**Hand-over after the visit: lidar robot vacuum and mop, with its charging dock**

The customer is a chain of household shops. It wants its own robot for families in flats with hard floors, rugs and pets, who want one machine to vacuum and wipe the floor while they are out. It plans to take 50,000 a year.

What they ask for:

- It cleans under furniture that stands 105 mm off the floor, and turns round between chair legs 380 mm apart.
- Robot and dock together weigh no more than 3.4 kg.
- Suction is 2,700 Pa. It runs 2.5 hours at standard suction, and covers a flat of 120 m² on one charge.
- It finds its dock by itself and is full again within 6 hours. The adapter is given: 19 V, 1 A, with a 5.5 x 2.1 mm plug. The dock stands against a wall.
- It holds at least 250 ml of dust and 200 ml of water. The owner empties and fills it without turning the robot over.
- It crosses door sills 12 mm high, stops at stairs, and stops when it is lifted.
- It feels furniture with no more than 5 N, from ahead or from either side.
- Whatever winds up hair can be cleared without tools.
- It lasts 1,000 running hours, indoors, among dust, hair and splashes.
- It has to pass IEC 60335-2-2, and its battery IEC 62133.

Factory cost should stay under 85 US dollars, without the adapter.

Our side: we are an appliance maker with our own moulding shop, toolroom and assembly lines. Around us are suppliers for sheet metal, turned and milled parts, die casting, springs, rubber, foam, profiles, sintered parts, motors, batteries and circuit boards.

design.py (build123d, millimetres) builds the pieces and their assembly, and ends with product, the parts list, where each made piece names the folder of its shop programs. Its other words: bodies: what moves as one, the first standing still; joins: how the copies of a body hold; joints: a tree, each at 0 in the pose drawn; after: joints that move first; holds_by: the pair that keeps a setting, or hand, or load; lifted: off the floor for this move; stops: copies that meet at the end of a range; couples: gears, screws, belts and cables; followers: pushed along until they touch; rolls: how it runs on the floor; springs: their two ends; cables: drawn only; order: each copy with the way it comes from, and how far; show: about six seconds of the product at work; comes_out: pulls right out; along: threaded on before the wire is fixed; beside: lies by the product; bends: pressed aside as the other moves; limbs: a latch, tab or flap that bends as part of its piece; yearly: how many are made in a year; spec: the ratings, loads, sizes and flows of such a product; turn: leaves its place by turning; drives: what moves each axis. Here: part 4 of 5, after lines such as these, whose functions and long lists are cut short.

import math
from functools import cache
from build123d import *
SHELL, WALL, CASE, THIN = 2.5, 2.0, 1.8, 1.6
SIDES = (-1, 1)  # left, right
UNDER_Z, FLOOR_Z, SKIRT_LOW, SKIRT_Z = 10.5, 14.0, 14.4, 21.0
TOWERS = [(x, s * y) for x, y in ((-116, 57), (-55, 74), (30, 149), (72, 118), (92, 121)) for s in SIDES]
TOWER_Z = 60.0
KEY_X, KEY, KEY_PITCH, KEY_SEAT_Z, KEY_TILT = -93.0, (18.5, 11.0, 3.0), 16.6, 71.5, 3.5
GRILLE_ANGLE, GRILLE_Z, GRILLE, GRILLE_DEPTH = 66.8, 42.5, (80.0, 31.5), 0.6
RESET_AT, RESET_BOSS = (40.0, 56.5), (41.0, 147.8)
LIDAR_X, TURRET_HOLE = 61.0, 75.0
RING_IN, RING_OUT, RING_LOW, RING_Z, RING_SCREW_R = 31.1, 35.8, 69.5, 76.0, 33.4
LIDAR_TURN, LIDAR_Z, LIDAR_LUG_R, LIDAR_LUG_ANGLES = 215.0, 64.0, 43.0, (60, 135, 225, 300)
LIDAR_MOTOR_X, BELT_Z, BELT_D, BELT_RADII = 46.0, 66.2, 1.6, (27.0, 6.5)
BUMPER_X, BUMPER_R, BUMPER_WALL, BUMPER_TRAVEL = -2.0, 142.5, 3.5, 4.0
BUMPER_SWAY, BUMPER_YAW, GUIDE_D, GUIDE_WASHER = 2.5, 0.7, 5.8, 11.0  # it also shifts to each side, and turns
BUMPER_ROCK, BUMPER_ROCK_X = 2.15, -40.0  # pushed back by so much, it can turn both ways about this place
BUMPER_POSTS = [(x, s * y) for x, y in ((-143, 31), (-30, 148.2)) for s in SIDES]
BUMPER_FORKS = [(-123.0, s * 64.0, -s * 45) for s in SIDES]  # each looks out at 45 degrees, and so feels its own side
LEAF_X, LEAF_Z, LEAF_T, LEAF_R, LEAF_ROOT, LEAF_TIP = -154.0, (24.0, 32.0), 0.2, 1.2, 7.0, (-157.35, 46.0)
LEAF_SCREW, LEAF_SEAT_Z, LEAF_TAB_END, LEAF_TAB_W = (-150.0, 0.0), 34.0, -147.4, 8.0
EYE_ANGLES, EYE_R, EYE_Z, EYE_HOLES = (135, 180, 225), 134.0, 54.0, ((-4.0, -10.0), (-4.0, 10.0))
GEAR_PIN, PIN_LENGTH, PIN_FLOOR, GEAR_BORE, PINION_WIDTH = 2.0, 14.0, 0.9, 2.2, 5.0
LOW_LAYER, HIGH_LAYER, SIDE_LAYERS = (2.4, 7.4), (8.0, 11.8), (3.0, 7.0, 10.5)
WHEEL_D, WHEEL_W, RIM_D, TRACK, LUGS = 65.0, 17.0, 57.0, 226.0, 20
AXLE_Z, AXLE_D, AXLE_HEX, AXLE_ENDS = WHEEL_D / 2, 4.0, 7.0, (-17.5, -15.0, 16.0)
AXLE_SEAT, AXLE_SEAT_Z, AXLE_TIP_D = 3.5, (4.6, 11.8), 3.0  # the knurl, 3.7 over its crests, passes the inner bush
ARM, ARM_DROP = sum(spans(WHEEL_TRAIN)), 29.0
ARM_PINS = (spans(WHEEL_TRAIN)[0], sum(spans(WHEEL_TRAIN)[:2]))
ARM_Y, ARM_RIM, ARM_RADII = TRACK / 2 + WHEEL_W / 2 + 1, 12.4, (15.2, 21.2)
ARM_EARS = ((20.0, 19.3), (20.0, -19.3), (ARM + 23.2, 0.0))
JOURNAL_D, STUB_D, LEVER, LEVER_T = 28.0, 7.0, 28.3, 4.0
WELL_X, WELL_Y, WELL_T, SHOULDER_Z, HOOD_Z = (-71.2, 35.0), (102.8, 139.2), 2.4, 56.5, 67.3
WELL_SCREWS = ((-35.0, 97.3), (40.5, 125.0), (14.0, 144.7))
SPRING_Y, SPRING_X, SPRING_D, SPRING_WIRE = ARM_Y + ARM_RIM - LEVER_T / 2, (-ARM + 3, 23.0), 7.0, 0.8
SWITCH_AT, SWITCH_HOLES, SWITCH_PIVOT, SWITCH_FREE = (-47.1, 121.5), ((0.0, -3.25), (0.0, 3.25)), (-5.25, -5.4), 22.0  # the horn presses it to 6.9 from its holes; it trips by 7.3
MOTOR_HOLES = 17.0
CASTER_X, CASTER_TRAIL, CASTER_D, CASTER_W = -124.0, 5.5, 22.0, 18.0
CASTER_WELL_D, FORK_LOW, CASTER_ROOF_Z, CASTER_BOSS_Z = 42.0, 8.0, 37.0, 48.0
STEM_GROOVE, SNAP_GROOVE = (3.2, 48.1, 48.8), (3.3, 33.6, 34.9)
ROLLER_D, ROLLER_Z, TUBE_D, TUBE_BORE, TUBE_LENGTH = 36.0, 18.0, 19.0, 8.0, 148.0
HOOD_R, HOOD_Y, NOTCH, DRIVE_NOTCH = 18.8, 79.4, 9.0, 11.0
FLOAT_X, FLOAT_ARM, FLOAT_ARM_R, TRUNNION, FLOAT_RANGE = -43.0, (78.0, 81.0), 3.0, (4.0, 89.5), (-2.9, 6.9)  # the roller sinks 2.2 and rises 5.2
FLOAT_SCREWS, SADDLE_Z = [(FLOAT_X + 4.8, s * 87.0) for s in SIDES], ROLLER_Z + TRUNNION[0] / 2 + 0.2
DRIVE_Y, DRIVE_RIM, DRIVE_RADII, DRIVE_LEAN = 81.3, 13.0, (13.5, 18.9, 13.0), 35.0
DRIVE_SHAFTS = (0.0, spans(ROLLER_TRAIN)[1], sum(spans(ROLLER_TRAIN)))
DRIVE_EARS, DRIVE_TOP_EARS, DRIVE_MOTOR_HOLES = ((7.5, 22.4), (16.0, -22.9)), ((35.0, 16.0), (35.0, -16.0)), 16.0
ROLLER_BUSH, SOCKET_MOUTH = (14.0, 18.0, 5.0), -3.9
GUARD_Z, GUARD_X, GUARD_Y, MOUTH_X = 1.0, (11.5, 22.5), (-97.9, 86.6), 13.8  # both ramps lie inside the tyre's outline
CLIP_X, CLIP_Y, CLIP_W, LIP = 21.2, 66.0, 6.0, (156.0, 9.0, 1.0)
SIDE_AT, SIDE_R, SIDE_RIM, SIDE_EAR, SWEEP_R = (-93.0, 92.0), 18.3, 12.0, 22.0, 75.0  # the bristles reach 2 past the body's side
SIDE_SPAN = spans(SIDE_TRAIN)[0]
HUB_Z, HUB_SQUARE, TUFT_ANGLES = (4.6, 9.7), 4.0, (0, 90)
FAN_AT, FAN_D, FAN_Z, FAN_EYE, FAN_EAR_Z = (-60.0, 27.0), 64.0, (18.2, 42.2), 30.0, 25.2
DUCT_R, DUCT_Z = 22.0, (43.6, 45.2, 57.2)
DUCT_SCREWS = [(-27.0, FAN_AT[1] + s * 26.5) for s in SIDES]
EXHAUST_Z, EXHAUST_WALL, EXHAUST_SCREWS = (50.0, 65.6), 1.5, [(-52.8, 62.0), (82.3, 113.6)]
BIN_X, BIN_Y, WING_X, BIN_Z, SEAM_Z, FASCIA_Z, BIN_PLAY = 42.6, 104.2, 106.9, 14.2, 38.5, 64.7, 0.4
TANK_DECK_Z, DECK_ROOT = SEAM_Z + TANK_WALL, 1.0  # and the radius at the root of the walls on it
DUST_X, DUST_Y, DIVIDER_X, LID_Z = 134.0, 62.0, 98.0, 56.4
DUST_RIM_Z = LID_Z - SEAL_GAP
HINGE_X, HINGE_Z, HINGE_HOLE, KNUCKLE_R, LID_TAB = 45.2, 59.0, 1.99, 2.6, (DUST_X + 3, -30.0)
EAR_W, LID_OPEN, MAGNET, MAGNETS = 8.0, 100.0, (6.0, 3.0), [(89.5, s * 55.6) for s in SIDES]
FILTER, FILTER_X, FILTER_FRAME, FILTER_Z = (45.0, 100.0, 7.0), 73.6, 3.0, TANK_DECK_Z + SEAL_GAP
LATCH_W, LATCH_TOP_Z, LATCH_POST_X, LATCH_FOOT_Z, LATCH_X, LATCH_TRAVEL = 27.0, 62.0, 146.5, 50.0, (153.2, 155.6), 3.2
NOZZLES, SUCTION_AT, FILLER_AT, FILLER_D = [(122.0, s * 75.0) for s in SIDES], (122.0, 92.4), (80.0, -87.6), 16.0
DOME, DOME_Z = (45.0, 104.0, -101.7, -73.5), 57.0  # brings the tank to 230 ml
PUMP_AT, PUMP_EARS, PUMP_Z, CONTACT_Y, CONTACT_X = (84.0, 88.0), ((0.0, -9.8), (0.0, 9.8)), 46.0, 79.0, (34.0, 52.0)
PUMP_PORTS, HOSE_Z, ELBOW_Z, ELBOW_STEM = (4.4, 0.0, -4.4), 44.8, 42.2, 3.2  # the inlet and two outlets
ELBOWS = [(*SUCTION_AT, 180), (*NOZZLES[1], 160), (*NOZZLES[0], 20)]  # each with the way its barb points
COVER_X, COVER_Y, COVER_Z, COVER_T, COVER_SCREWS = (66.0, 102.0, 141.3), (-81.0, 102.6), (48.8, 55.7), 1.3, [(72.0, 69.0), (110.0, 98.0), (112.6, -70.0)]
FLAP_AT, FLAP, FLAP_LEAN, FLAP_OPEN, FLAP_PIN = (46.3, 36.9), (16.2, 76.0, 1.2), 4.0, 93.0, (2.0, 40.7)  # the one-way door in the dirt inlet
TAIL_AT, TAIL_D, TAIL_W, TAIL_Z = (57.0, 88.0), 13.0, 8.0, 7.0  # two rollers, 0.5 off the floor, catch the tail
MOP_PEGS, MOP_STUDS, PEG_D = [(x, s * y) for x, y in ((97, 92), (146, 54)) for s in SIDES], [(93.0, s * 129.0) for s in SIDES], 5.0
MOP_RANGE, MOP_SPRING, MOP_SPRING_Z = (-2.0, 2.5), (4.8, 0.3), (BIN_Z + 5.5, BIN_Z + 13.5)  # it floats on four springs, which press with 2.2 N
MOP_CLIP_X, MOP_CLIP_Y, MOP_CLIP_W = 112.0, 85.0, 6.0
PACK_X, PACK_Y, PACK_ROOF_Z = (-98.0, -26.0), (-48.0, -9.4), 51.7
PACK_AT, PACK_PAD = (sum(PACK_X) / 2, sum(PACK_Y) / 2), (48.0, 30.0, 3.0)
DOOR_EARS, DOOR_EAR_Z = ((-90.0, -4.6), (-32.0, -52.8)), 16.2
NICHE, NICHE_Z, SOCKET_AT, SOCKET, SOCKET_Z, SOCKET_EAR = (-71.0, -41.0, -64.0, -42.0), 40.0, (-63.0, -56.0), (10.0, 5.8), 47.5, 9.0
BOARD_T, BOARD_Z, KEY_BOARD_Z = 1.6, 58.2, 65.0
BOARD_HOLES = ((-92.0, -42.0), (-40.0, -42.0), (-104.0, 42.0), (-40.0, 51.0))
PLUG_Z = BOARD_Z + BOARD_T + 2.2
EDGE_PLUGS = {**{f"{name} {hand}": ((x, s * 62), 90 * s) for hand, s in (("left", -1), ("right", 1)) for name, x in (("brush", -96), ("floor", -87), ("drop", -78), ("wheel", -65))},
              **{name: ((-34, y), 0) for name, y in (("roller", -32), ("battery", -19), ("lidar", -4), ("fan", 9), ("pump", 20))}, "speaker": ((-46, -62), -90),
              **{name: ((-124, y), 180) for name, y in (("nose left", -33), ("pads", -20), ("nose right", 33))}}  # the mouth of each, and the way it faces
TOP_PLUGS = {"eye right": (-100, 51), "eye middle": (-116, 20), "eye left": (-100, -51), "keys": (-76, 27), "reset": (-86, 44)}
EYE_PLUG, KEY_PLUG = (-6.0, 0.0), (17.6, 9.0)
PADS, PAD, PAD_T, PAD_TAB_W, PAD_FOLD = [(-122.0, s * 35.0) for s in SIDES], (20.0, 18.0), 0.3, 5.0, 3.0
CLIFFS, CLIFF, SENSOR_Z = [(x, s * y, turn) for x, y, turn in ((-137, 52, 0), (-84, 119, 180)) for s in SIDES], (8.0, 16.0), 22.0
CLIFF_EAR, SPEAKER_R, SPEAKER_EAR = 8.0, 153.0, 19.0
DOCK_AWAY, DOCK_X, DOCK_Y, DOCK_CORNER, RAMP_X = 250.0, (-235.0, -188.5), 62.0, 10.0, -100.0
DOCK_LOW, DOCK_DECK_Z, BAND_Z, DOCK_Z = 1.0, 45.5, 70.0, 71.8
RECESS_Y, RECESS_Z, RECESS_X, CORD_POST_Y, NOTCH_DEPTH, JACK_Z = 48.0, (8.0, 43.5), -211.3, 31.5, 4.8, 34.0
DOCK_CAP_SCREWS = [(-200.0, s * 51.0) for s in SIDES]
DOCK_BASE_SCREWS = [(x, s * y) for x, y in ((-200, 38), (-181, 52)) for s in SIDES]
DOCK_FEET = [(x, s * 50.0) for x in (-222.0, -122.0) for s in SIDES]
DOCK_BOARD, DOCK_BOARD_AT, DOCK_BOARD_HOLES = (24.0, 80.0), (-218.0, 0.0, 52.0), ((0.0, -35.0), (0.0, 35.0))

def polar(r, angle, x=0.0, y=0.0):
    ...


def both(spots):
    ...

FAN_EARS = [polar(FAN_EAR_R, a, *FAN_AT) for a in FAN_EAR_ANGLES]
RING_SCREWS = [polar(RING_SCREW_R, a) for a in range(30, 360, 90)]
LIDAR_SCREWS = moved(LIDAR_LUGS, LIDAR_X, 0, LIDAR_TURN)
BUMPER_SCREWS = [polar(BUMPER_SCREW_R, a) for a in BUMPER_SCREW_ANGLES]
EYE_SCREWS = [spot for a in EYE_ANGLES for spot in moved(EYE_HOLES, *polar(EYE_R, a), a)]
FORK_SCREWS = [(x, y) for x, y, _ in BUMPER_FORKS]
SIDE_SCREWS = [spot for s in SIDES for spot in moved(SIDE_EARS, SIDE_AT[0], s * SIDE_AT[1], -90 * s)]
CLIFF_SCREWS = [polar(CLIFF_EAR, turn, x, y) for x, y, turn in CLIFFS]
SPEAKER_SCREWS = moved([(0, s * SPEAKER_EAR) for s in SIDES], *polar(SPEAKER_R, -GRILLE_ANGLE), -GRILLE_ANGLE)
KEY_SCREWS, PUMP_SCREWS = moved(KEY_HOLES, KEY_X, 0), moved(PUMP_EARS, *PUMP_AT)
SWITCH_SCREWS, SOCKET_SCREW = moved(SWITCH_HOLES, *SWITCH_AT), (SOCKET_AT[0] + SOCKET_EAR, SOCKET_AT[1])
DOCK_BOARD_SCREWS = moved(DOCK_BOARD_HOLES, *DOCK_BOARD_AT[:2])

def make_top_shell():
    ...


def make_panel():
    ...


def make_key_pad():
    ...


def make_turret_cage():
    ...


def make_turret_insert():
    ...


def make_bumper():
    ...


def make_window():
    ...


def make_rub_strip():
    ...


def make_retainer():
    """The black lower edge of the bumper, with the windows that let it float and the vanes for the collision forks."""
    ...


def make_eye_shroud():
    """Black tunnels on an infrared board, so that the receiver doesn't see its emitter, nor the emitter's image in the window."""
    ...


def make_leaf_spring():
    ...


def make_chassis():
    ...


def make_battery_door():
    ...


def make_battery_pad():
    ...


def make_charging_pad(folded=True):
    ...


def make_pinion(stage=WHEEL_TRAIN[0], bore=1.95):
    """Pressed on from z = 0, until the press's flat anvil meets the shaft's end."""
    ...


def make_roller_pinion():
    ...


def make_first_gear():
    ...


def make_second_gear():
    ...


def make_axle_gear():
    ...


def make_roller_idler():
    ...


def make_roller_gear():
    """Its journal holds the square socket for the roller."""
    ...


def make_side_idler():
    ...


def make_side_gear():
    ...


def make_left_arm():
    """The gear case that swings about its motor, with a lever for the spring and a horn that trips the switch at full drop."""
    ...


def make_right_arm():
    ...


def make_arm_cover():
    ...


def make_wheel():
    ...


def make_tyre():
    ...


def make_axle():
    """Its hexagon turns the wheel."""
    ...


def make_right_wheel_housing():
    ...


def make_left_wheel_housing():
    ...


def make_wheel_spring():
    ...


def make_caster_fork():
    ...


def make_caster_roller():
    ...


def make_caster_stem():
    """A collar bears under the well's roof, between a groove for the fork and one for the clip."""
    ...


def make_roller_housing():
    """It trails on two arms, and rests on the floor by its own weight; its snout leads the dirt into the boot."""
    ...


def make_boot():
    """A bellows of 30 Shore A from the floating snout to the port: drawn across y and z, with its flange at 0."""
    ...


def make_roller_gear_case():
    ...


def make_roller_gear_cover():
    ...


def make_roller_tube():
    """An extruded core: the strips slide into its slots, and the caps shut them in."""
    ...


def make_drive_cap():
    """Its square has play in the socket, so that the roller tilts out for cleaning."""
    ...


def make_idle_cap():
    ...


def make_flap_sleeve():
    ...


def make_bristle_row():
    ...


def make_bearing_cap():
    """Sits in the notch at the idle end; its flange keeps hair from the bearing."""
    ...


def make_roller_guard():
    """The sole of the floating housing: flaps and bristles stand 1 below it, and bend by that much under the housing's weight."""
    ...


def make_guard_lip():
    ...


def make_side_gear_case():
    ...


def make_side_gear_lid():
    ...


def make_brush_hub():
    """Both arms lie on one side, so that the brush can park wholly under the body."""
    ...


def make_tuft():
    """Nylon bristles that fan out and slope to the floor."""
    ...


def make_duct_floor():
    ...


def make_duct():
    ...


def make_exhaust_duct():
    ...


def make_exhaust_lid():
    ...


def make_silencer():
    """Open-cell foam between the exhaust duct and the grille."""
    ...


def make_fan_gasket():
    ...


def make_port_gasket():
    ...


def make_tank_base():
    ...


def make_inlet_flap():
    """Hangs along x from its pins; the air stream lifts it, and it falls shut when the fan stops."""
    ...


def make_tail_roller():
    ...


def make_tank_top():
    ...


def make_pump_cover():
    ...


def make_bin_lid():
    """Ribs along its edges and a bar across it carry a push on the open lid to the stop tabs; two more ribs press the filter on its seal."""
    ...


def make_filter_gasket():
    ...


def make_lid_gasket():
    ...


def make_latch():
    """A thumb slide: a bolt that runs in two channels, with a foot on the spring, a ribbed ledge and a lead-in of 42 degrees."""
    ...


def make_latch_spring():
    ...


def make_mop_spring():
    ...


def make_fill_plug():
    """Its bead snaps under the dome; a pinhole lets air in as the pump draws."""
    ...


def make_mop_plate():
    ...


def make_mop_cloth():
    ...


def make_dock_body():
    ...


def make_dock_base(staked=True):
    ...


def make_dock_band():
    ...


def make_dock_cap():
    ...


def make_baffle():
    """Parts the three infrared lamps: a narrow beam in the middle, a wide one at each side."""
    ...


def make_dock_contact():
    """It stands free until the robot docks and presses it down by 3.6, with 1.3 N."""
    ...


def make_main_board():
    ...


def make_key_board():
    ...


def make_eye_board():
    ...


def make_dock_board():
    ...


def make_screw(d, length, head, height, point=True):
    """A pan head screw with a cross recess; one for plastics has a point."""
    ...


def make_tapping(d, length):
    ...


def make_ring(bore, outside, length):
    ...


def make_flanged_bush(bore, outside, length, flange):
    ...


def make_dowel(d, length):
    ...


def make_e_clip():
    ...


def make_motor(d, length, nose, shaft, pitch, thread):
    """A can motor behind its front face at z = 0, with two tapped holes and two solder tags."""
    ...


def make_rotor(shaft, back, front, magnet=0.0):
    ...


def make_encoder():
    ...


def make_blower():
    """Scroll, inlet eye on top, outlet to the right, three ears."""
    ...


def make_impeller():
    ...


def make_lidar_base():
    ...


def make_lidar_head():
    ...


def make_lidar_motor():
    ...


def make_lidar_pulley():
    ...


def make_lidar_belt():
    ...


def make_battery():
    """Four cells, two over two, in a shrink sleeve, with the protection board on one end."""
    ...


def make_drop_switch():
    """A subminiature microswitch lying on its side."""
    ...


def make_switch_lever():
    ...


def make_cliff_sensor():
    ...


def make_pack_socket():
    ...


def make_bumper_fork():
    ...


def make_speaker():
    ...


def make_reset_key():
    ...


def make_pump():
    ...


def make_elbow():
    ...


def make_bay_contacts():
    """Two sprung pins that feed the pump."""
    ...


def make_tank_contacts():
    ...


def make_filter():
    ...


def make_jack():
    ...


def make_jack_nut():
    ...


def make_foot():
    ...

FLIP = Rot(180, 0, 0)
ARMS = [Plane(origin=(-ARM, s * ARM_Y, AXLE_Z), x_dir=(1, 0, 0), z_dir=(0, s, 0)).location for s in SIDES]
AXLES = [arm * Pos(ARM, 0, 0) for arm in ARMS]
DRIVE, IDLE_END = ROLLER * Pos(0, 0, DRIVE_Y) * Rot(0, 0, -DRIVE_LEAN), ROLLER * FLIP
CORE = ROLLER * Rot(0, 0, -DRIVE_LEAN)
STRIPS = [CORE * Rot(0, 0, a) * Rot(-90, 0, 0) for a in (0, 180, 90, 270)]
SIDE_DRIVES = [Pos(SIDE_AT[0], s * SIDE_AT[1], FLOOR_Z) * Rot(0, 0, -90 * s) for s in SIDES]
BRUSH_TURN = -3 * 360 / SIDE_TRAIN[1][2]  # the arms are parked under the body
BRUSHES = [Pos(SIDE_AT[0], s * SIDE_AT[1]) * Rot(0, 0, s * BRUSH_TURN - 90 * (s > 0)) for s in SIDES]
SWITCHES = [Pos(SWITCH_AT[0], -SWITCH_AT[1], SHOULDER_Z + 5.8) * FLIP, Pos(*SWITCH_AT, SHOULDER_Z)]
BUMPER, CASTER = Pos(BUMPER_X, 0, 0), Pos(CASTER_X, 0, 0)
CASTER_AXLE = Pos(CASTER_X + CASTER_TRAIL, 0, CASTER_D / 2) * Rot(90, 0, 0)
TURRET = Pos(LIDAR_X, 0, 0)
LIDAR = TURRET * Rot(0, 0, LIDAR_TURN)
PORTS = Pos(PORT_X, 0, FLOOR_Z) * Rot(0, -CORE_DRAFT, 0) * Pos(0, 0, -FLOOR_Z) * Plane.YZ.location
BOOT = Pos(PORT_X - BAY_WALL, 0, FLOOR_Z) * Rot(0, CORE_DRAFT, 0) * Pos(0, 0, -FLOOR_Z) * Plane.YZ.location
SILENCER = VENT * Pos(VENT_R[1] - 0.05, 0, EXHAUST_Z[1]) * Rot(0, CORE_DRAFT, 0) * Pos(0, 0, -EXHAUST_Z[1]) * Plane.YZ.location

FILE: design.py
EYES = [Rot(0, 0, a) * Pos(EYE_R, 0, EYE_Z) for a in EYE_ANGLES]
TAILS = [Pos(TAIL_AT[0], s * TAIL_AT[1], TAIL_Z) * Rot(90, 0, 0) for s in SIDES]
LIP_SEAT = Plane(origin=(GUARD_X[0], 0, GUARD_Z), x_dir=(0, 1, 0), z_dir=(UNDER_Z - GUARD_Z, 0, GUARD_X[0] - GUARD_X[1])).location * Pos(0, LIP[1] / 2 - 0.3, 0)
DOCK = Pos(-DOCK_AWAY, 0, 0)


def at(spots, z, turn=Rot(0, 0, 0), frame=Pos(0, 0, 0)):
    return [frame * Pos(x, y, z) * turn for x, y in spots]


def copies(piece, places):
    return [place * piece for place in places]


if __name__ == "__main__":
    screw, small_screw, short_screw = make_tapping(2.9, 9.5), make_tapping(2.2, 9.5), make_tapping(2.2, 6.5)
    flange_screw, motor_screw = make_screw(2.9, 7.5, 8.5, 2.2), make_screw(2.5, 5, 5, 2.1, False)
    washer_screw = make_screw(2.9, 7.5, GUIDE_WASHER, 2.2)
    gear_pin, pinion = make_dowel(GEAR_PIN, PIN_LENGTH), make_pinion()
    assembly = Compound(children=[
        Pos() * make_chassis(),  # Chassis-1
        Pos() * make_top_shell(),  # Top shell-1
        Pos() * make_panel(),  # Panel-1
        *copies(screw, at(TOWERS, TOWER_Z - WALL, FLIP)),  # Shell screw
        Pos() * make_key_pad(),  # Key pad-1
        Pos(KEY_X, 0, KEY_BOARD_Z) * make_key_board(),  # Key board-1
        *copies(short_screw, at(KEY_SCREWS, KEY_BOARD_Z, FLIP)),  # Key board screw
        *copies(make_eye_board(), EYES),  # Infrared board
        *copies(make_eye_shroud(), [eye * Pos(0, 0, BOARD_T) for eye in EYES]),  # Infrared shroud
        *copies(small_screw, at(EYE_SCREWS, EYE_Z, FLIP)),  # Infrared board screw
        Pos(*RESET_BOSS) * make_reset_key(),  # Reset key-1
        *copies(short_screw, at([RESET_BOSS], TOWER_Z - 1.5, FLIP)),  # Reset key screw
        TURRET * make_turret_cage(),  # Turret cage-1
        TURRET * make_turret_insert(),  # Turret insert-1
        *copies(short_screw, at(RING_SCREWS, RING_LOW - THIN, FLIP, TURRET)),  # Turret screw
        LIDAR * make_lidar_base(),  # Lidar base-1
        LIDAR * make_lidar_head(),  # Lidar head-1
        LIDAR * Pos(LIDAR_MOTOR_X, 0, 0) * make_lidar_motor(),  # Lidar motor-1
        LIDAR * Pos(LIDAR_MOTOR_X, 0, 0) * make_lidar_pulley(),  # Lidar pulley-1
        LIDAR * make_lidar_belt(),  # Lidar belt-1
        *copies(screw, at(LIDAR_SCREWS, LIDAR_Z - 2.5, FLIP)),  # Lidar screw
        BUMPER * make_bumper(),  # Bumper-1
        BUMPER * make_window(),  # Window-1
        BUMPER * make_rub_strip(),  # Rub strip-1
        BUMPER * make_retainer(),  # Retainer-1
        *copies(small_screw, at(BUMPER_SCREWS, SKIRT_Z - WALL, FLIP, BUMPER)),  # Bumper screw
        *copies(washer_screw, at(BUMPER_POSTS, SKIRT_Z + 0.2)),  # Guide screw
        Pos() * make_leaf_spring(),  # Leaf spring-1
        *copies(short_screw, at([LEAF_SCREW], LEAF_SEAT_Z + LEAF_T)),  # Leaf screw
        *copies(make_bumper_fork(), [Pos(x, y) * Rot(0, 0, turn) for x, y, turn in BUMPER_FORKS]),  # Bumper fork
        *copies(make_cliff_sensor(), [Pos(x, y) * Rot(0, 0, turn) for x, y, turn in CLIFFS]),  # Cliff sensor
        Rot(0, 0, -GRILLE_ANGLE) * Pos(SPEAKER_R, 0, 0) * make_speaker(),  # Speaker-1
        Pos(CONTACT_X[0], CONTACT_Y) * make_bay_contacts(),  # Bay contacts-1
        *copies(short_screw, [*at([*FORK_SCREWS, *CLIFF_SCREWS, *SPEAKER_SCREWS], SENSOR_Z + 1.5), Pos(CONTACT_X[0], CONTACT_Y, TANK_DECK_Z + 1.5)]),  # Sensor screw
        *copies(make_charging_pad(), at(PADS, 0)),  # Charging pad
        Pos(*PACK_AT, UNDER_Z + CASE + 0.1) * make_battery(),  # Battery-1
        Pos(*PACK_AT, PACK_ROOF_Z - PACK_PAD[2]) * make_battery_pad(),  # Battery pad-1
        Pos(*SOCKET_AT) * make_pack_socket(),  # Pack socket-1
        *copies(short_screw, at([SOCKET_SCREW], SOCKET_Z + 1.5)),  # Socket screw
        Pos() * make_battery_door(),  # Battery door-1

        *copies(screw, at(DOOR_EARS, DOOR_EAR_Z - CASE, FLIP)),  # Door screw
        Pos(0, 0, BOARD_Z) * make_main_board(),  # Main board-1
        *copies(short_screw, at(BOARD_HOLES, BOARD_Z + BOARD_T)),  # Main board screw
        ARMS[0] * make_left_arm(),  # Left arm-1
        ARMS[1] * make_right_arm(),  # Right arm-1
        *copies(make_arm_cover(), ARMS),  # Arm cover
        *copies(short_screw, [p for arm in ARMS for p in at(ARM_EARS, ARM_RIM + THIN, frame=arm)]),  # Arm screw
        *copies(make_motor(24.4, 30.8, 6.4, 2, MOTOR_HOLES, 3), ARMS),  # Wheel motor
        *copies(make_rotor(2, 35.5, LOW_LAYER[1], 12), ARMS),  # Wheel rotor
        *copies(make_encoder(), [ARMS[0], ARMS[1] * Rot(0, 0, 180)]),  # Wheel encoder
        *copies(make_screw(3, 5, 5.6, 2.4, False), [arm * Pos(0, s * MOTOR_HOLES / 2, CASE) for arm in ARMS for s in SIDES]),  # Wheel motor screw
        *copies(pinion, [*(arm * Pos(0, 0, LOW_LAYER[0]) for arm in ARMS), *(drive * Pos(0, 0, 6.7 + PINION_WIDTH) * FLIP for drive in SIDE_DRIVES)]),  # Pinion
        *copies(gear_pin, [*(arm * Pos(x, 0, 0) for arm in ARMS for x in ARM_PINS), *(drive * Pos(SIDE_SPAN, 0, PIN_FLOOR) for drive in SIDE_DRIVES), DRIVE * Pos(DRIVE_SHAFTS[1], 0, PIN_FLOOR)]),  # Gear pin
        *copies(make_first_gear(), [arm * Pos(ARM_PINS[0], 0, 0) for arm in ARMS]),  # First gear
        *copies(make_second_gear(), [arm * Pos(ARM_PINS[1], 0, 0) for arm in ARMS]),  # Second gear
        *copies(make_axle_gear(), AXLES),  # Axle gear
        *copies(make_axle(), AXLES),  # Axle
        *copies(make_flanged_bush(AXLE_D, 7, 4, 9), [axle * Pos(0, 0, -2) for axle in AXLES]),  # Inner axle bush
        *copies(make_ring(AXLE_TIP_D, 6, 3), [axle * Pos(0, 0, AXLE_ENDS[2] - 4) for axle in AXLES]),  # Outer axle bush
        *copies(make_wheel(), AXLES),  # Wheel
        *copies(make_tyre(), AXLES),  # Tyre
        Pos() * make_left_wheel_housing(),  # Left wheel housing-1
        Pos() * make_right_wheel_housing(),  # Right wheel housing-1
        *copies(screw, at(both(WELL_SCREWS), AXLE_Z + WALL)),  # Housing screw
        *copies(make_wheel_spring(), at(both([(SPRING_X[0], SPRING_Y)]), AXLE_Z + LEVER, Rot(0, 90, 0))),  # Wheel spring
        *copies(make_drop_switch(), SWITCHES),  # Drop switch
        *copies(make_switch_lever(), SWITCHES),  # Switch lever
        *copies(make_tapping(2, 10), at(both(SWITCH_SCREWS), SHOULDER_Z + 5.8)),  # Switch screw
        CASTER * make_caster_fork(),  # Caster fork-1
        CASTER * make_caster_stem(),  # Caster stem-1
        CASTER * Pos(0, 0, STEM_GROOVE[1] + 0.03) * make_e_clip(),  # Caster clip-1
        CASTER_AXLE * make_caster_roller(),  # Caster roller-1
        CASTER_AXLE * Pos(0, 0, -12) * make_dowel(3, 24),  # Caster pin-1
        Pos() * make_roller_housing(),  # Roller housing-1
        *copies(washer_screw, at(FLOAT_SCREWS, SADDLE_Z)),  # Roller housing screw
        BOOT * make_boot(),  # Boot-1
        DRIVE * make_roller_gear_case(),  # Roller gear case-1
        DRIVE * make_roller_gear_cover(),  # Roller gear cover-1
        *copies(make_tapping(2.9, 22), at(DRIVE_EARS, DRIVE_RIM + THIN, frame=DRIVE)),  # Gear case screw
        *copies(short_screw, at(DRIVE_TOP_EARS, DRIVE_RIM + THIN, frame=DRIVE)),  # Gear cover screw
        DRIVE * Pos(DRIVE_SHAFTS[2], 0, 0) * make_motor(27.7, 37.8, 10, 2.3, DRIVE_MOTOR_HOLES, 2.5),  # Roller motor-1
        DRIVE * Pos(DRIVE_SHAFTS[2], 0, 0) * make_rotor(2.3, 38.5, 12.6),  # Roller rotor-1
        *copies(motor_screw, [DRIVE * Pos(DRIVE_SHAFTS[2], s * DRIVE_MOTOR_HOLES / 2, CASE) for s in SIDES]),  # Roller motor screw
        DRIVE * Pos(DRIVE_SHAFTS[2], 0, 12.6 - PINION_WIDTH) * Rot(0, 0, 180) * make_roller_pinion(),  # Roller pinion-1
        DRIVE * Pos(DRIVE_SHAFTS[1], 0, 0) * make_roller_idler(),  # Roller idler-1
        DRIVE * make_roller_gear(),  # Roller gear-1
        DRIVE * Pos(0, 0, -3) * make_ring(*ROLLER_BUSH),  # Roller bush-1
        CORE * make_roller_tube(),  # Roller tube-1
        CORE * Pos(0, 0, TUBE_LENGTH / 2) * make_drive_cap(),  # Drive cap-1
        CORE * FLIP * Pos(0, 0, TUBE_LENGTH / 2) * make_idle_cap(),  # Idle cap-1
        IDLE_END * Pos(0, 0, HOOD_Y - 8.9) * make_dowel(4, 14),  # Roller pin-1
        IDLE_END * Pos(0, 0, HOOD_Y - 1.35) * make_bearing_cap(),  # Bearing cap-1
        IDLE_END * Pos(0, 0, HOOD_Y + 0.25) * make_ring(4, 5.6, 4),  # Bearing inner ring-1
        IDLE_END * Pos(0, 0, HOOD_Y + 0.25) * make_ring(5.66, 9, 4),  # Bearing outer ring-1
        *copies(make_flap_sleeve(), STRIPS[:2]),  # Flap sleeve
        *copies(make_bristle_row(), STRIPS[2:]),  # Bristle row
        Pos() * make_roller_guard(),  # Roller guard-1
        LIP_SEAT * make_guard_lip(),  # Guard lip-1
        *copies(make_side_gear_case(), SIDE_DRIVES),  # Side gear case
        *copies(make_side_gear_lid(), SIDE_DRIVES),  # Side gear lid
        *copies(screw, at(SIDE_SCREWS, FLOOR_Z + SIDE_RIM + CASE)),  # Side drive screw
        *copies(make_motor(32, 19.5, 6.4, 2, MOTOR_HOLES, 2.5), [drive * Pos(0, 0, SIDE_RIM + CASE) * FLIP for drive in SIDE_DRIVES]),  # Side motor
        *copies(make_rotor(2, 19.5, SIDE_RIM + CASE - 6.7), [drive * Pos(0, 0, SIDE_RIM + CASE) * FLIP for drive in SIDE_DRIVES]),  # Side rotor
        *copies(motor_screw, [drive * Pos(0, s * MOTOR_HOLES / 2, SIDE_RIM) * FLIP for drive in SIDE_DRIVES for s in SIDES]),  # Side motor screw
        *copies(make_side_idler(), [drive * Pos(SIDE_SPAN, 0, 0) for drive in SIDE_DRIVES]),  # Side idler
        *copies(make_side_gear(), [drive * Rot(0, 0, s * BRUSH_TURN) for s, drive in zip(SIDES, SIDE_DRIVES)]),  # Side gear
        *copies(make_flanged_bush(6, 9, 6, 11), [drive * Pos(0, 0, -4) for drive in SIDE_DRIVES]),  # Side bush
        *copies(make_brush_hub(), BRUSHES),  # Brush hub
        *copies(make_tuft(), [brush * Rot(0, 0, a) for brush in BRUSHES for a in TUFT_ANGLES]),  # Tuft
        Pos(*FAN_AT) * make_blower(),  # Blower-1
        Pos(*FAN_AT) * make_impeller(),  # Impeller-1
        *copies(screw, at(FAN_EARS, FAN_EAR_Z + WALL)),  # Blower screw
        Pos(*FAN_AT, FAN_Z[1]) * make_fan_gasket(),  # Fan gasket-1
        Pos() * make_duct_floor(),  # Duct floor-1
        Pos() * make_duct(),  # Duct-1
        *copies(screw, at(DUCT_SCREWS, DUCT_Z[1])),  # Duct screw
        Pos() * make_exhaust_duct(),  # Exhaust duct-1
        Pos() * make_exhaust_lid(),  # Exhaust lid-1
        SILENCER * make_silencer(),  # Silencer-1
        *copies(short_screw, at(EXHAUST_SCREWS, EXHAUST_Z[0] + EXHAUST_WALL)),  # Exhaust screw
        PORTS * make_port_gasket(),  # Port gasket-1
        Pos() * make_tank_base(),  # Tank base-1
        Pos(FLAP_AT[0], 0, FLAP_AT[1]) * Rot(0, 90 - FLAP_LEAN, 0) * make_inlet_flap(),  # Inlet flap-1
        *copies(make_tail_roller(), TAILS),  # Tail roller
        *copies(make_ring(1.3, 2, 14), [tail * Pos(0, 0, -7) for tail in TAILS]),  # Tail pin
        Pos() * make_tank_top(),  # Tank top-1
        Pos(0, 0, DUST_RIM_Z) * make_lid_gasket(),  # Lid gasket-1
        Pos() * make_bin_lid(),  # Bin lid-1
        *copies(make_ring(1.3, 2, 14), [Pos(HINGE_X, s * (DUST_Y + CASE + EAR_W), HINGE_Z) * Rot(90 * s, 0, 0) for s in SIDES]),  # Hinge pin
        *copies(make_dowel(*MAGNET), [*at(MAGNETS, LID_Z - 0.2 - MAGNET[1]), *at(MAGNETS, LID_Z + THIN / 2)]),  # Magnet
        Pos(0, 0, TANK_DECK_Z) * make_filter_gasket(),  # Filter gasket-1
        Pos(FILTER_X, 0, FILTER_Z) * make_filter(),  # Filter-1
        Pos() * make_latch(),  # Latch-1
        Pos(LATCH_POST_X, 0, TANK_DECK_Z) * make_latch_spring(),  # Latch spring-1
        *copies(flange_screw, at([(LATCH_POST_X, 0)], LATCH_FOOT_Z + WALL + 0.1)),  # Latch screw
        Pos(*FILLER_AT, DOME_Z) * make_fill_plug(),  # Fill plug-1
        Pos(*PUMP_AT) * make_pump(),  # Pump-1
        Pos(CONTACT_X[1], CONTACT_Y) * make_tank_contacts(),  # Tank contacts-1
        *copies(short_screw, at([*PUMP_SCREWS, (CONTACT_X[1], CONTACT_Y)], PUMP_Z + 1.5)),  # Pump screw
        *copies(make_elbow(), [Pos(x, y) * Rot(0, 0, turn) for x, y, turn in ELBOWS]),  # Hose elbow
        Pos() * make_pump_cover(),  # Pump cover-1
        *copies(short_screw, at(COVER_SCREWS, COVER_Z[0])),  # Pump cover screw
        *copies(make_mop_spring(), at(MOP_PEGS, MOP_SPRING_Z[0])),  # Mop spring
        Pos() * make_mop_plate(),  # Mop plate-1
        Pos() * make_mop_cloth(),  # Mop cloth-1
        DOCK * make_dock_body(),  # Dock body-1
        DOCK * make_dock_base(),  # Dock base-1
        DOCK * make_dock_band(),  # Dock band-1
        DOCK * make_dock_cap(),  # Dock cap-1
        DOCK * make_baffle(),  # Baffle-1
        DOCK * Pos(*DOCK_BOARD_AT) * make_dock_board(),  # Dock board-1
        *copies(make_dock_contact(), at([(0, y) for _, y in PADS], 0, frame=DOCK)),  # Dock contact
        DOCK * Pos(RECESS_X, 0, JACK_Z) * Rot(0, -90, 0) * make_jack(),  # Jack-1
        DOCK * Pos(RECESS_X + 2.25, 0, JACK_Z) * Rot(0, 90, 0) * make_jack_nut(),  # Jack nut-1
        *copies(short_screw, at(DOCK_BOARD_SCREWS, DOCK_BOARD_AT[2] + BOARD_T, frame=DOCK)),  # Dock board screw
        *copies(screw, at(DOCK_CAP_SCREWS, DOCK_DECK_Z - CASE, FLIP, DOCK)),  # Dock cap screw
        *copies(short_screw, at(DOCK_BASE_SCREWS, DOCK_LOW + 2, FLIP, DOCK)),  # Dock base screw
        *copies(make_foot(), at(DOCK_FEET, 0, frame=DOCK)),  # Dock foot
    ])


# Words for the product's description
UP, DOWN, AHEAD, BEHIND, LEFT, RIGHT = [0, 0, 1], [0, 0, -1], [-1, 0, 0], [1, 0, 0], [0, -1, 0], [0, 1, 0]
HANDS = ((1, "left", -1), (2, "right", 1))
WHITE, BLACK, DARK, NATURAL = "#f4f4f4 plastic", "#141414 plastic", "#1e1e20 plastic", "#e6e2d3 plastic"
PLUS, MINUS, YELLOW, BLUE, GREY = "#c0281e rubber", "black rubber", "#d8b020 rubber", "#2a5db0 rubber", "#c8c8c8 rubber"
POWER, SENSOR = [PLUS, MINUS], [PLUS, MINUS, YELLOW, BLUE]


def named(piece, first, last=None):
    """The names of copies: the first so many, or those from first to last."""
    return [f"{piece}-{k}" for k in (range(first, last + 1) if last else range(1, first + 1))]


def share(piece, k, count):
    """The k-th set of so many copies."""
    return named(piece, (k - 1) * count + 1, k * count)


def made(material, finish, *names, **words):
    return {name: {"folder": name.lower().replace(" ", "_"), "material": material, "finish": finish, **words} for name in names}


def bought(what, *names, **words):
    return {name: {"bought": what, **words} for name in names}


def tapped(d, pitch, spacing):
    return [{"male": False, "d": d, "pitch": pitch, "from": [0, s * spacing / 2, 0], "to": [0, s * spacing / 2, -4]} for s in SIDES]


def put(names, way=None, travel=40, **words):
    return {"put": [names] if isinstance(names, str) else names, **({"from": way, "travel": travel} if way else {}), **words}


def hinge(name, on, place, axis, **words):
    return {"name": name, "type": "hinge", "on": on, "moves": name, "at": list(place), "axis": axis, **words}


def mesh(follower, driver, stage, between):
    return {"follows": follower, "drive": driver, "ratio": -stage[2] / stage[1], "between": between}


def arm_steps(k, hand, s):
    out, back = [0, s, 0], [0, -s, 0]
    return [put(f"{hand.title()} arm-1"), put(f"Inner axle bush-{k}", back), put(share("Gear pin", k, 2), out),
            put([f"Wheel motor-{k}", f"Wheel rotor-{k}", f"Wheel encoder-{k}"], back), put(share("Wheel motor screw", k, 2), out), put(f"Pinion-{k}", out),
            {"group": f"{hand} wheel", "steps": [put(f"Wheel-{k}"), put(f"Tyre-{k}", back), put(f"Axle-{k}", back)]}, put(f"@{hand} wheel", back),
            put(f"Axle gear-{k}", out), put(f"First gear-{k}", out), put(f"Second gear-{k}", out),
            {"group": f"{hand} cover", "steps": [put(f"Arm cover-{k}"), put(f"Outer axle bush-{k}", back)]}, put(f"@{hand} cover", out), put(share("Arm screw", k, 3), out)]


def side_steps(k, hand):
    return [put(f"Side gear case-{k}"), put(f"Side bush-{k}", DOWN), put(f"Gear pin-{4 + k}", UP), put(f"Side gear-{k}", UP), put(f"Side idler-{k}", UP),
            {"group": f"{hand} side motor", "steps": [put(f"Side gear lid-{k}"), put([f"Side motor-{k}", f"Side rotor-{k}"], UP), put(share("Side motor screw", k, 2), DOWN), put(f"Pinion-{2 + k}", DOWN)]},
            put(f"@{hand} side motor", UP)]


WHEEL_MOTOR, SIDE_MOTOR = "motor RK-370 12 V 5600 rpm with Hall encoder", "motor RF-500TB 12 V 5600 rpm"
ROLLER_MOTOR, BLOWER = "motor RS-385 14.4 V 12000 rpm", "brushless blower motor 14.4 V 28 W, 2700 Pa, with driver"
SCANNER, SWITCH = "lidar unit 5 V 2 W, 8 m, with motor and belt", "roller lever microswitch D2F-01L3 30 V 0.1 A"
FLANGE_THREAD = [{"male": True, "d": 2.9, "pitch": -1.3, "from": [0, 0, 0], "to": [0, 0, -7.5]}]


def harness(wires, d, points, first, last, row=UP, bodies=("frame", "frame")):
    """Wires side by side, which leave along first, run smoothly through the points and arrive along last, lined up along row."""
    ways = [way.normalized() for way in (Vector(first), *(Vector(b) - Vector(a) for a, b in zip(points, points[2:])), Vector(last))]
    rows = [Vector(row)]
    for way in ways[-2::-1]:
        rows.insert(0, (rows[0] - way * rows[0].dot(way)).normalized())
    return [{"d": d, "finish": wire, "through": [[bodies[k > 0], list(Vector(point) + across * d * (n - (len(wires) - 1) / 2)), list(way)] for k, (point, way, across) in enumerate(zip(points, ways, rows))]}
            for n, wire in enumerate(wires)]


def to_board(plug, wires, d, points, first, body="frame", depth=0):
    if plug in TOP_PLUGS:
        return harness(wires, d, [*points, (*TOP_PLUGS[plug], PLUG_Z)], first, DOWN, BEHIND)
    mouth, facing = EDGE_PLUGS[plug]
    return harness(wires, d, [*points, (*polar(-depth, facing, *mouth), PLUG_Z)], first, (*polar(-1, facing), 0), (*polar(1, facing + 90), 0), (body, "frame"))


def side_leads(hand, s):
    side = lambda *points: [(x, s * y, z) for x, y, z in points]
    (x, y), tag, top = SIDE_AT, 13, FLOOR_Z + SIDE_RIM + CASE + 21
    outer, inner = (PLUS, MINUS) if s > 0 else (MINUS, PLUS)  # the left motor's leads change places, so that both brushes sweep inwards
    return [*to_board(f"wheel {hand}", [*SENSOR, GREY], 1.1, side((-ARM, ARM_Y - 34, AXLE_Z + 10.3), (-59, 86, 53), (-65, 75, 61)), UP, f"{hand} arm"),
            *to_board(f"drop {hand}", [YELLOW, MINUS], 0.8, side((SWITCH_AT[0] + 4.5, SWITCH_AT[1], SHOULDER_Z + 2.9), (-41, 116, 60), (-47, 105, 62), (-70, 90, 62.5), (-78, 75, 62)), (1, -0.6 * s, 0)),
            *to_board(f"floor {hand}", SENSOR, 0.7, side((*CLIFFS[3][:2], SENSOR_Z + 4), (-80, 112, 42), (-76, 97, 51), (-81, 80, 58)), UP),
            *to_board(f"brush {hand}", [outer], 1.1, side((x, y + tag, top), (x, y, top + 1.2), (x - 0.5, y - tag - 2.5, 54.5)), (0, -s, 0.1)),
            *to_board(f"brush {hand}", [inner], 1.1, side((x, y - tag, top), (x - 1, y - tag - 5.5, 56)), UP),
            *to_board(f"nose {hand}", SENSOR, 0.7, side((CLIFFS[1][0] + 1.5, CLIFFS[1][1] - 2, SENSOR_Z + 4), (-137.5, 42, 47), (-133, 35, 60)), UP),
            *to_board(f"nose {hand}", SENSOR[:3], 0.7, side((*polar(-6, BUMPER_FORKS[1][2], *FORK_SCREWS[1]), SENSOR_Z + 2.5), (-129, 60, 39), (-133, 44, 52), (-132, 34, 61)), UP),
            *to_board(f"eye {hand}", SENSOR, 0.7, side((*polar(EYE_R + EYE_PLUG[0], EYE_ANGLES[0]), EYE_Z + BOARD_T + 2.2), (-88, 88, 64.5), (-72, 88, 65.5), (-64, 78, 65.5), (-74, 68, 65.8), (-92, 67, 66.2), (-99.5, 56, 66.4)), UP)]


def tank_tube(port, elbow, *bends):
    """From a barb of the pump, flat under the cover, onto the barb of an elbow."""
    x, y, turn = elbow
    points = [(PUMP_AT[0] + 15.5, PUMP_AT[1] + port), (PUMP_AT[0] + 20, PUMP_AT[1] + port), *bends, polar(7, turn, x, y), polar(3, turn, x, y)]
    return harness(["clear"], 4, [(*point, HOSE_Z) for point in points], BEHIND, (*polar(-1, turn), 0), UP, ("container", "container"))[0]


def dock_lead(wire, points, first, last):
    return harness([wire], 1.3, [(x - DOCK_AWAY, y, z) for x, y, z in points], first, last, (0.6, 0.8, 0))[0]


def on_drive(along, depth):
    return tuple((DRIVE * Pos(along, 0, depth)).position)


ROLLER_TAGS = [on_drive(DRIVE_SHAFTS[2] + s * 10.85, -39.3) for s in SIDES]
product = {
    "name": "Lidar robot vacuum and mop with charging dock",
    "yearly": 50000,
    "pieces": {
        **made("PC-ABS V0", BLACK, "Chassis", "Battery door"),
        **made("ABS", WHITE, "Top shell", "Panel", "Bumper", "Turret cage", "Turret insert", "Dock body", "Dock cap"),
        **made("ABS", WHITE, "Dock base", set=True),
        **made("ABS", BLACK, "Left arm", "Right arm", "Arm cover", "Left wheel housing", "Right wheel housing", "Wheel", "Roller housing", "Roller gear case",
               "Roller gear cover", "Side gear case", "Side gear lid", "Brush hub", "Duct", "Duct floor", "Exhaust duct", "Exhaust lid", "Infrared shroud", "Inlet flap", "Pump cover", "Mop plate", "Baffle"),
        **made("ABS", "#55585c plastic", "Roller guard", "Roller tube", "Drive cap", "Idle cap", "Bearing cap"),
        **made("PC", "#0c0c0e plastic", "Window", "Dock band"),
        **made("PC", DARK, "Tank base", "Tank top", "Bin lid"),
        **made("acetal (POM)", NATURAL, "Pinion", "Second gear", "Roller gear", "Side gear", "Caster roller", "Tail roller"),
        **made("PA6", NATURAL, "First gear", "Axle gear", "Roller idler", "Side idler"),
        **made("PA6", BLACK, "Caster fork"),
        **made("acetal (POM)", BLACK, "Latch", "Retainer"),
        **made("rubber NR", "#161616 rubber", "Tyre", "Rub strip"),
        **made("rubber NBR", "#77797c rubber", "Flap sleeve", "Guard lip"),
        **made("silicone", "#6e6e6e rubber", "Key pad", "Fill plug"),
        **made("TPE", "#77797c rubber", "Boot"),
        **made("foam", "#2a2a2a rubber", "Port gasket", "Fan gasket", "Lid gasket", "Filter gasket", "Battery pad", "Silencer"),
        **made("sintered bronze", "sintered bronze", "Roller pinion"),
        **made("cold-heading steel C10C", "nickel", "Axle", "Caster stem"),
        **made("spring steel", "steel", "Wheel spring"),
        **made("stainless steel 304", "stainless steel", "Latch spring", "Mop spring"),
        **made("stainless spring steel 301", "stainless steel", "Leaf spring", flexible=True),
        **made("brass C260", "nickel", "Charging pad", set=True),
        **made("phosphor bronze", "nickel", "Dock contact", flexible=True),
        **made("FR4", "green plastic", "Main board", "Key board", "Infrared board", "Dock board"),
        **bought("TAPPING 2.9x9.5", "Shell screw", "Lidar screw", "Door screw", "Housing screw", "Side drive screw", "Blower screw", "Duct screw", "Dock cap screw"),
        **bought("TAPPING 2.9x22", "Gear case screw"),
        **bought("TAPPING 2.2x9.5", "Bumper screw", "Infrared board screw"),
        **bought("TAPPING 2.2x6.5", "Key board screw", "Reset key screw", "Turret screw", "Leaf screw", "Sensor screw", "Main board screw", "Arm screw",
                 "Gear cover screw", "Exhaust screw", "Pump screw", "Pump cover screw", "Socket screw", "Dock board screw", "Dock base screw"),
        **bought("TAPPING 2x10", "Switch screw"),
        **bought("flange head screw for plastics 2.9x7.5", "Latch screw", finish="zinc steel", material="steel", grams=0.9, threads=FLANGE_THREAD),
        **bought("screw for plastics 2.9x7.5 with captive washer 11", "Guide screw", "Roller housing screw", finish="zinc steel", material="steel", grams=1.2, threads=FLANGE_THREAD),
        **bought("ISO7045 M3x5", "Wheel motor screw"),  # all motor screws carry a patch of threadlocker
        **bought("ISO7045 M2.5x5", "Roller motor screw", "Side motor screw"),
        **bought("ISO2338 2x14", "Gear pin"),
        **bought("grooved pin ISO 8745 3 x 24", "Caster pin", finish="zinc steel", material="steel", grams=1.3),
        **bought("grooved pin ISO 8741 4 x 14", "Roller pin", finish="zinc steel", material="steel", grams=1.4),
        **bought("MAGNET 6x3", "Magnet"),
        **bought("coiled spring pin ISO 8750 2 x 14", "Hinge pin", "Tail pin", finish="stainless steel", material="stainless steel", grams=0.2),
        **bought("DIN6799 3.2", "Caster clip"), **bought("BEARING 684", "Bearing inner ring", "Bearing outer ring"),
        **bought("JACK 5.5x2.1", "Jack"), **bought("ISO4035 M8x1", "Jack nut"),
        **bought("self-adhesive rubber foot 10 x 1", "Dock foot", finish="black rubber", material="rubber", grams=0.1),

        **bought("flanged sintered bronze bush 4 x 7 x 4, flange 9 x 1", "Inner axle bush", finish="bronze", material="sintered bronze", grams=0.9),
        **bought("sintered bronze bush 3 x 6 x 3", "Outer axle bush", finish="bronze", material="sintered bronze", grams=0.4),
        **bought("flanged sintered bronze bush 6 x 9 x 6, flange 11 x 1", "Side bush", finish="bronze", material="sintered bronze", grams=1.6),
        **bought("sintered bronze bush 14 x 18 x 5", "Roller bush", finish="bronze", material="sintered bronze", grams=3.3),
        **bought(WHEEL_MOTOR, "Wheel motor", finish="zinc steel", material="steel", grams=51, threads=tapped(3, 0.5, MOTOR_HOLES)),
        **bought(WHEEL_MOTOR, "Wheel rotor", finish="steel", material="steel", grams=3),
        **bought(WHEEL_MOTOR, "Wheel encoder", finish="green plastic", material="FR4", grams=2),
        **bought(SIDE_MOTOR, "Side motor", finish="zinc steel", material="steel", grams=44, threads=tapped(2.5, 0.45, MOTOR_HOLES)),
        **bought(SIDE_MOTOR, "Side rotor", finish="steel", material="steel", grams=0.7),
        **bought(ROLLER_MOTOR, "Roller motor", finish="zinc steel", material="steel", grams=70, threads=tapped(2.5, 0.45, DRIVE_MOTOR_HOLES)),
        **bought(ROLLER_MOTOR, "Roller rotor", finish="steel", material="steel", grams=1.7),
        **bought(BLOWER, "Blower", finish=BLACK, material="PBT-GF30", grams=80),
        **bought(BLOWER, "Impeller", finish=NATURAL, material="PBT-GF30", grams=30),
        **bought(SCANNER, "Lidar base", finish=BLACK, material="PC-ABS", grams=65),
        **bought(SCANNER, "Lidar head", finish="#8c8c8c plastic", material="PC-ABS", grams=65),
        **bought(SCANNER, "Lidar motor", finish="zinc steel", material="steel", grams=23),
        **bought(SCANNER, "Lidar pulley", finish=BLACK, material="acetal (POM)", grams=0.8),
        **bought(SCANNER, "Lidar belt", finish="black rubber", material="rubber", grams=0.5),
        **bought("lithium-ion pack 4 x 18650, 14.4 V 3200 mAh, with protection board and thermistor", "Battery", finish="#2a5db0 plastic", material="PVC", grams=200),
        **bought("panel connector, 3 poles, 8 A", "Pack socket", finish=NATURAL, material="PA6", grams=1.2),
        **bought(SWITCH, "Drop switch", finish=BLACK, material="PBT-GF30", grams=0.6),
        **bought(SWITCH, "Switch lever", finish="stainless steel", material="stainless steel", grams=0.1),
        **bought("infrared cliff sensor module 3.3 V", "Cliff sensor", finish=DARK, material="PC", grams=2.5),
        **bought("slotted photo-interrupter module 3.3 V", "Bumper fork", finish=BLACK, material="PC", grams=1),
        **bought("box loudspeaker 8 ohm 1 W", "Speaker", finish=BLACK, material="ABS", grams=10),
        **bought("reset key module 12 V 50 mA", "Reset key", finish=BLACK, material="PA6", grams=0.5),
        **bought("solenoid diaphragm water pump 5 V 1 W with check valve and twin outlet", "Pump", finish=NATURAL, material="PP", grams=16),
        **bought("barbed elbow for 2 x 4 tube, with press-in stem 3.2", "Hose elbow", finish=NATURAL, material="acetal (POM)", grams=0.2),
        **bought("spring pin connector, 2 poles, 2 A", "Bay contacts", finish=BLACK, material="PA6", grams=1),
        **bought("contact pad block, 2 poles, 2 A", "Tank contacts", finish=BLACK, material="PA6", grams=1),
        **bought("pleated HEPA filter with nylon mesh, 100 x 45 x 7", "Filter", finish=WHITE, material="PP", grams=10),
        **bought("hemmed microfibre mop cloth with hook-and-loop tape", "Mop cloth", finish="#4a4d52 fabric", material="fabric", grams=14),
        **bought("nylon strip brush with T-foot", "Bristle row", finish=BLACK, material="PA6", grams=3.5),
        **bought("nylon bristle tuft", "Tuft", finish=BLACK, material="PA6", grams=0.4),
    },
    "bodies": {
        "frame": ["Chassis-1"],
        "bumper": ["Bumper-1", "Window-1", "Rub strip-1", "Retainer-1", *named("Bumper screw", 6)],
        **{body: members for k, hand, _ in HANDS for body, members in {
            f"{hand} arm": [f"{hand.title()} arm-1", f"Arm cover-{k}", f"Wheel motor-{k}", f"Wheel encoder-{k}", *share("Arm screw", k, 3), *share("Wheel motor screw", k, 2),
                            *share("Gear pin", k, 2), f"Inner axle bush-{k}", f"Outer axle bush-{k}"],
            f"{hand} wheel": [f"Wheel-{k}", f"Tyre-{k}", f"Axle-{k}", f"Axle gear-{k}"],
            f"{hand} second gear": [f"Second gear-{k}"], f"{hand} first gear": [f"First gear-{k}"], f"{hand} wheel rotor": [f"Wheel rotor-{k}", f"Pinion-{k}"],
            f"{hand} brush": [f"Side gear-{k}", f"Brush hub-{k}", *share("Tuft", k, 2)],
            f"{hand} switch lever": [f"Switch lever-{k}"], f"{hand} brush idler": [f"Side idler-{k}"], f"{hand} brush rotor": [f"Side rotor-{k}", f"Pinion-{2 + k}"]}.items()},
        "caster": ["Caster fork-1", "Caster stem-1", "Caster clip-1", "Caster pin-1"],
        "caster roller": ["Caster roller-1"],
        "brush deck": ["Roller housing-1", "Roller gear case-1", "Roller gear cover-1", "Roller motor-1", "Roller bush-1", "Gear pin-7", *named("Gear case screw", 2), *named("Gear cover screw", 2),
                       *named("Roller motor screw", 2), "Bearing cap-1", "Bearing outer ring-1", "Roller guard-1", "Guard lip-1"],
        "roller": ["Roller tube-1", "Drive cap-1", "Idle cap-1", "Roller pin-1", "Bearing inner ring-1", "Roller gear-1", *named("Flap sleeve", 2), *named("Bristle row", 2)],
        "roller idler": ["Roller idler-1"], "roller rotor": ["Roller rotor-1", "Roller pinion-1"],
        "fan": ["Impeller-1"], "lidar": ["Lidar head-1"], "lidar rotor": ["Lidar pulley-1"],
        "container": ["Tank base-1", "Tank top-1", "Lid gasket-1", "Filter gasket-1", *named("Hinge pin", 2), *named("Magnet", 2), "Filter-1", "Latch spring-1", "Latch screw-1", "Fill plug-1",
                      "Pump-1", "Tank contacts-1", *named("Pump screw", 3), *named("Hose elbow", 3), "Pump cover-1", *named("Pump cover screw", 3), *named("Mop spring", 4)],
        **{f"{hand} tail roller": [f"Tail roller-{k}", f"Tail pin-{k}"] for k, hand, _ in HANDS},
        "mop": ["Mop plate-1", "Mop cloth-1"], "inlet flap": ["Inlet flap-1"],
        "latch": ["Latch-1"], "bin lid": ["Bin lid-1", *named("Magnet", 3, 4)],
    },
    "joins": [
        ["Panel-1", "Top shell-1", "glue"], ["Turret insert-1", "Turret cage-1", "glue"], ["Window-1", "Bumper-1", "glue"], ["Rub strip-1", "Bumper-1", "glue"],
        *([pad_copy, "Chassis-1", "stake"] for pad_copy in named("Charging pad", 2)),  # their tabs are folded over
        *(join for k, hand, _ in HANDS for join in (
            [f"Pinion-{k}", f"Wheel rotor-{k}", "press"], [f"Axle gear-{k}", f"Axle-{k}", "press"], [f"Tyre-{k}", f"Wheel-{k}", "glue"],
            [f"Inner axle bush-{k}", f"{hand.title()} arm-1", "press"], [f"Outer axle bush-{k}", f"Arm cover-{k}", "press"],
            *([pin, f"{hand.title()} arm-1", "press"] for pin in share("Gear pin", k, 2)), [f"Magnet-{k}", "Tank top-1", "glue"], [f"Magnet-{2 + k}", "Bin lid-1", "glue"],
            [f"Pinion-{2 + k}", f"Side rotor-{k}", "press"], [f"Side bush-{k}", f"Side gear case-{k}", "press"], [f"Gear pin-{4 + k}", f"Side gear case-{k}", "press"],
            *([tuft, f"Brush hub-{k}", "glue"] for tuft in share("Tuft", k, 2)), [f"Hinge pin-{k}", "Tank top-1", "press"], [f"Tail pin-{k}", f"Tail roller-{k}", "press"],
            [f"Tail pin-{k}", "Tank base-1", "snap"], [f"Brush hub-{k}", f"Side gear-{k}", "snap"])),
        ["Caster fork-1", "Caster stem-1", "snap"], ["Caster pin-1", "Caster fork-1", "press"],
        ["Roller pinion-1", "Roller rotor-1", "press"], ["Gear pin-7", "Roller gear case-1", "press"], ["Roller bush-1", "Roller gear case-1", "press"],
        ["Drive cap-1", "Roller tube-1", "glue"], ["Idle cap-1", "Roller tube-1", "glue"], ["Roller pin-1", "Idle cap-1", "press"],
        ["Bearing inner ring-1", "Roller pin-1", "press"], ["Bearing outer ring-1", "Bearing cap-1", "press"],
        ["Roller guard-1", "Roller housing-1", "snap"], ["Guard lip-1", "Roller guard-1", "glue"],
        ["Boot-1", "Chassis-1", "glue"], ["Boot-1", "Roller housing-1", "glue"],  # flange and collar are primed, and bonded with flexible cyanoacrylate
        ["Battery pad-1", "Chassis-1", "glue"], ["Duct-1", "Duct floor-1", "weld"], ["Fan gasket-1", "Blower-1", "glue"], ["Port gasket-1", "Chassis-1", "glue"],
        ["Exhaust lid-1", "Exhaust duct-1", "weld"], ["Silencer-1", "Exhaust duct-1", "glue"],
        ["Tank top-1", "Tank base-1", "weld"], ["Lid gasket-1", "Tank top-1", "glue"], ["Filter gasket-1", "Tank top-1", "glue"], ["Fill plug-1", "Tank top-1", "snap"],
        *([elbow, "Tank top-1", "press"] for elbow in named("Hose elbow", 3)),
        ["Mop plate-1", "Tank base-1", "snap"], ["Mop cloth-1", "Mop plate-1", "glue"],  # only its hook tape is glued, and the cloth peels off for washing
        ["Baffle-1", "Dock body-1", "glue"], *([foot, "Dock base-1", "glue"] for foot in named("Dock foot", 4)),
        *(["Dock base-1", contact, "stake"] for contact in named("Dock contact", 2)),
    ],
    "joints": [
        # The bumper also shifts sideways by BUMPER_SWAY, along the flanks of its V-shaped windows
        {"name": "bumper", "type": "turn-slide", "on": "frame", "moves": "bumper", "at": [BUMPER_ROCK_X, 0, SKIRT_Z], "axis": BEHIND, "about": UP,
         "range": {"slide": [0, BUMPER_TRAVEL], "turn": [-BUMPER_YAW, BUMPER_YAW]}, "after": {"bumper.slide": BUMPER_ROCK}},
        *(joint for _, hand, s in HANDS for joint in (
            hinge(f"{hand} arm", "frame", (-ARM, s * ARM_Y, AXLE_Z), RIGHT, range=[0, ARM_DROP], lifted=True),
            hinge(f"{hand} wheel", f"{hand} arm", (0, s * TRACK / 2, AXLE_Z), LEFT),
            hinge(f"{hand} second gear", f"{hand} arm", (ARM_PINS[1] - ARM, s * (ARM_Y + 7), AXLE_Z), LEFT),
            hinge(f"{hand} first gear", f"{hand} arm", (ARM_PINS[0] - ARM, s * (ARM_Y + 7), AXLE_Z), LEFT),
            hinge(f"{hand} wheel rotor", f"{hand} arm", (-ARM, s * ARM_Y, AXLE_Z), LEFT),
            hinge(f"{hand} switch lever", "frame", (SWITCH_AT[0] + SWITCH_PIVOT[0], s * (SWITCH_AT[1] + SWITCH_PIVOT[1]), SHOULDER_Z + 2.9), [0, 0, -s], range=[0, SWITCH_FREE - 1]),
            hinge(f"{hand} brush", "frame", (SIDE_AT[0], s * SIDE_AT[1], FLOOR_Z), [0, 0, s]),
            hinge(f"{hand} brush idler", "frame", (SIDE_AT[0], s * (SIDE_AT[1] - SIDE_SPAN), FLOOR_Z + 6), [0, 0, s]),
            hinge(f"{hand} brush rotor", "frame", (SIDE_AT[0], s * SIDE_AT[1], FLOOR_Z + SIDE_RIM), [0, 0, s]))),
        hinge("caster", "frame", (CASTER_X, 0, CASTER_ROOF_Z), UP),
        hinge("caster roller", "caster", (CASTER_X + CASTER_TRAIL, 0, CASTER_D / 2), LEFT),
        hinge("brush deck", "frame", (FLOAT_X, 0, ROLLER_Z), LEFT, range=list(FLOAT_RANGE), lifted=True, holds_by="load"),  # the floor carries it
        hinge("roller", "brush deck", (0, 0, ROLLER_Z), LEFT),
        hinge("roller idler", "brush deck", on_drive(DRIVE_SHAFTS[1], 7), LEFT),
        hinge("roller rotor", "brush deck", on_drive(DRIVE_SHAFTS[2], 0), LEFT),
        hinge("fan", "frame", (*FAN_AT, FAN_EAR_Z), UP),
        hinge("lidar", "frame", (LIDAR_X, 0, BELT_Z), UP),
        hinge("lidar rotor", "frame", (*polar(LIDAR_MOTOR_X, LIDAR_TURN, LIDAR_X), BELT_Z), UP),
        {"name": "container", "type": "slide", "on": "frame", "moves": "container", "at": [BIN_X, 0, SEAM_Z], "axis": BEHIND, "range": [0, 130], "comes_out": True,
         "after": {"latch": LATCH_TRAVEL}, "holds_by": ["Latch-1", "Top shell-1"]},
        {"name": "latch", "type": "slide", "on": "container", "moves": "latch", "at": [LATCH_POST_X, 0, LATCH_FOOT_Z], "axis": DOWN, "range": [0, LATCH_TRAVEL]},
        hinge("bin lid", "container", (HINGE_X, 0, HINGE_Z), LEFT, range=[0, LID_OPEN], after={"latch": LATCH_TRAVEL, "container": 130}, holds_by="hand"),  # magnets keep it shut
        hinge("inlet flap", "container", (FLAP_AT[0], 0, FLAP_AT[1]), LEFT, range=[0, FLAP_OPEN], holds_by="load"),
        *(hinge(f"{hand} tail roller", "container", (TAIL_AT[0], s * TAIL_AT[1], TAIL_Z), LEFT) for _, hand, s in HANDS),
        {"name": "mop", "type": "slide", "on": "container", "moves": "mop", "at": [MOP_CLIP_X, 0, BIN_Z], "axis": UP, "range": list(MOP_RANGE), "lifted": True},
    ],
    "stops": [
        *({"joint": "bumper.slide", "at": end, "between": ["Retainer-1", "Chassis-1"]} for end in (0, BUMPER_TRAVEL)),
        *({"joint": "brush deck", "at": end, "between": ["Roller housing-1", stop]} for end, stop in zip(FLOAT_RANGE, ("Chassis-1", "Duct floor-1"))),
        *({"joint": "mop", "at": end, "between": ["Mop plate-1", "Tank base-1"]} for end in MOP_RANGE),
        *({"joint": "inlet flap", "at": end, "between": ["Inlet flap-1", stop]} for end, stop in ((0, "Tank base-1"), (FLAP_OPEN, "Tank top-1"))),
        *(stop for _, hand, _ in HANDS for stop in ({"joint": f"{hand} arm", "at": 0, "between": [f"{hand.title()} arm-1", f"{hand.title()} wheel housing-1"]},
                                                    {"joint": f"{hand} arm", "at": ARM_DROP, "between": [f"{hand.title()} arm-1", "Chassis-1"]})),
        {"joint": "bin lid", "at": LID_OPEN, "between": ["Bin lid-1", "Tank top-1"]},
        {"joint": "latch", "at": 0, "between": ["Latch-1", "Latch screw-1"]}, {"joint": "latch", "at": LATCH_TRAVEL, "between": ["Latch-1", "Tank top-1"]},
    ],
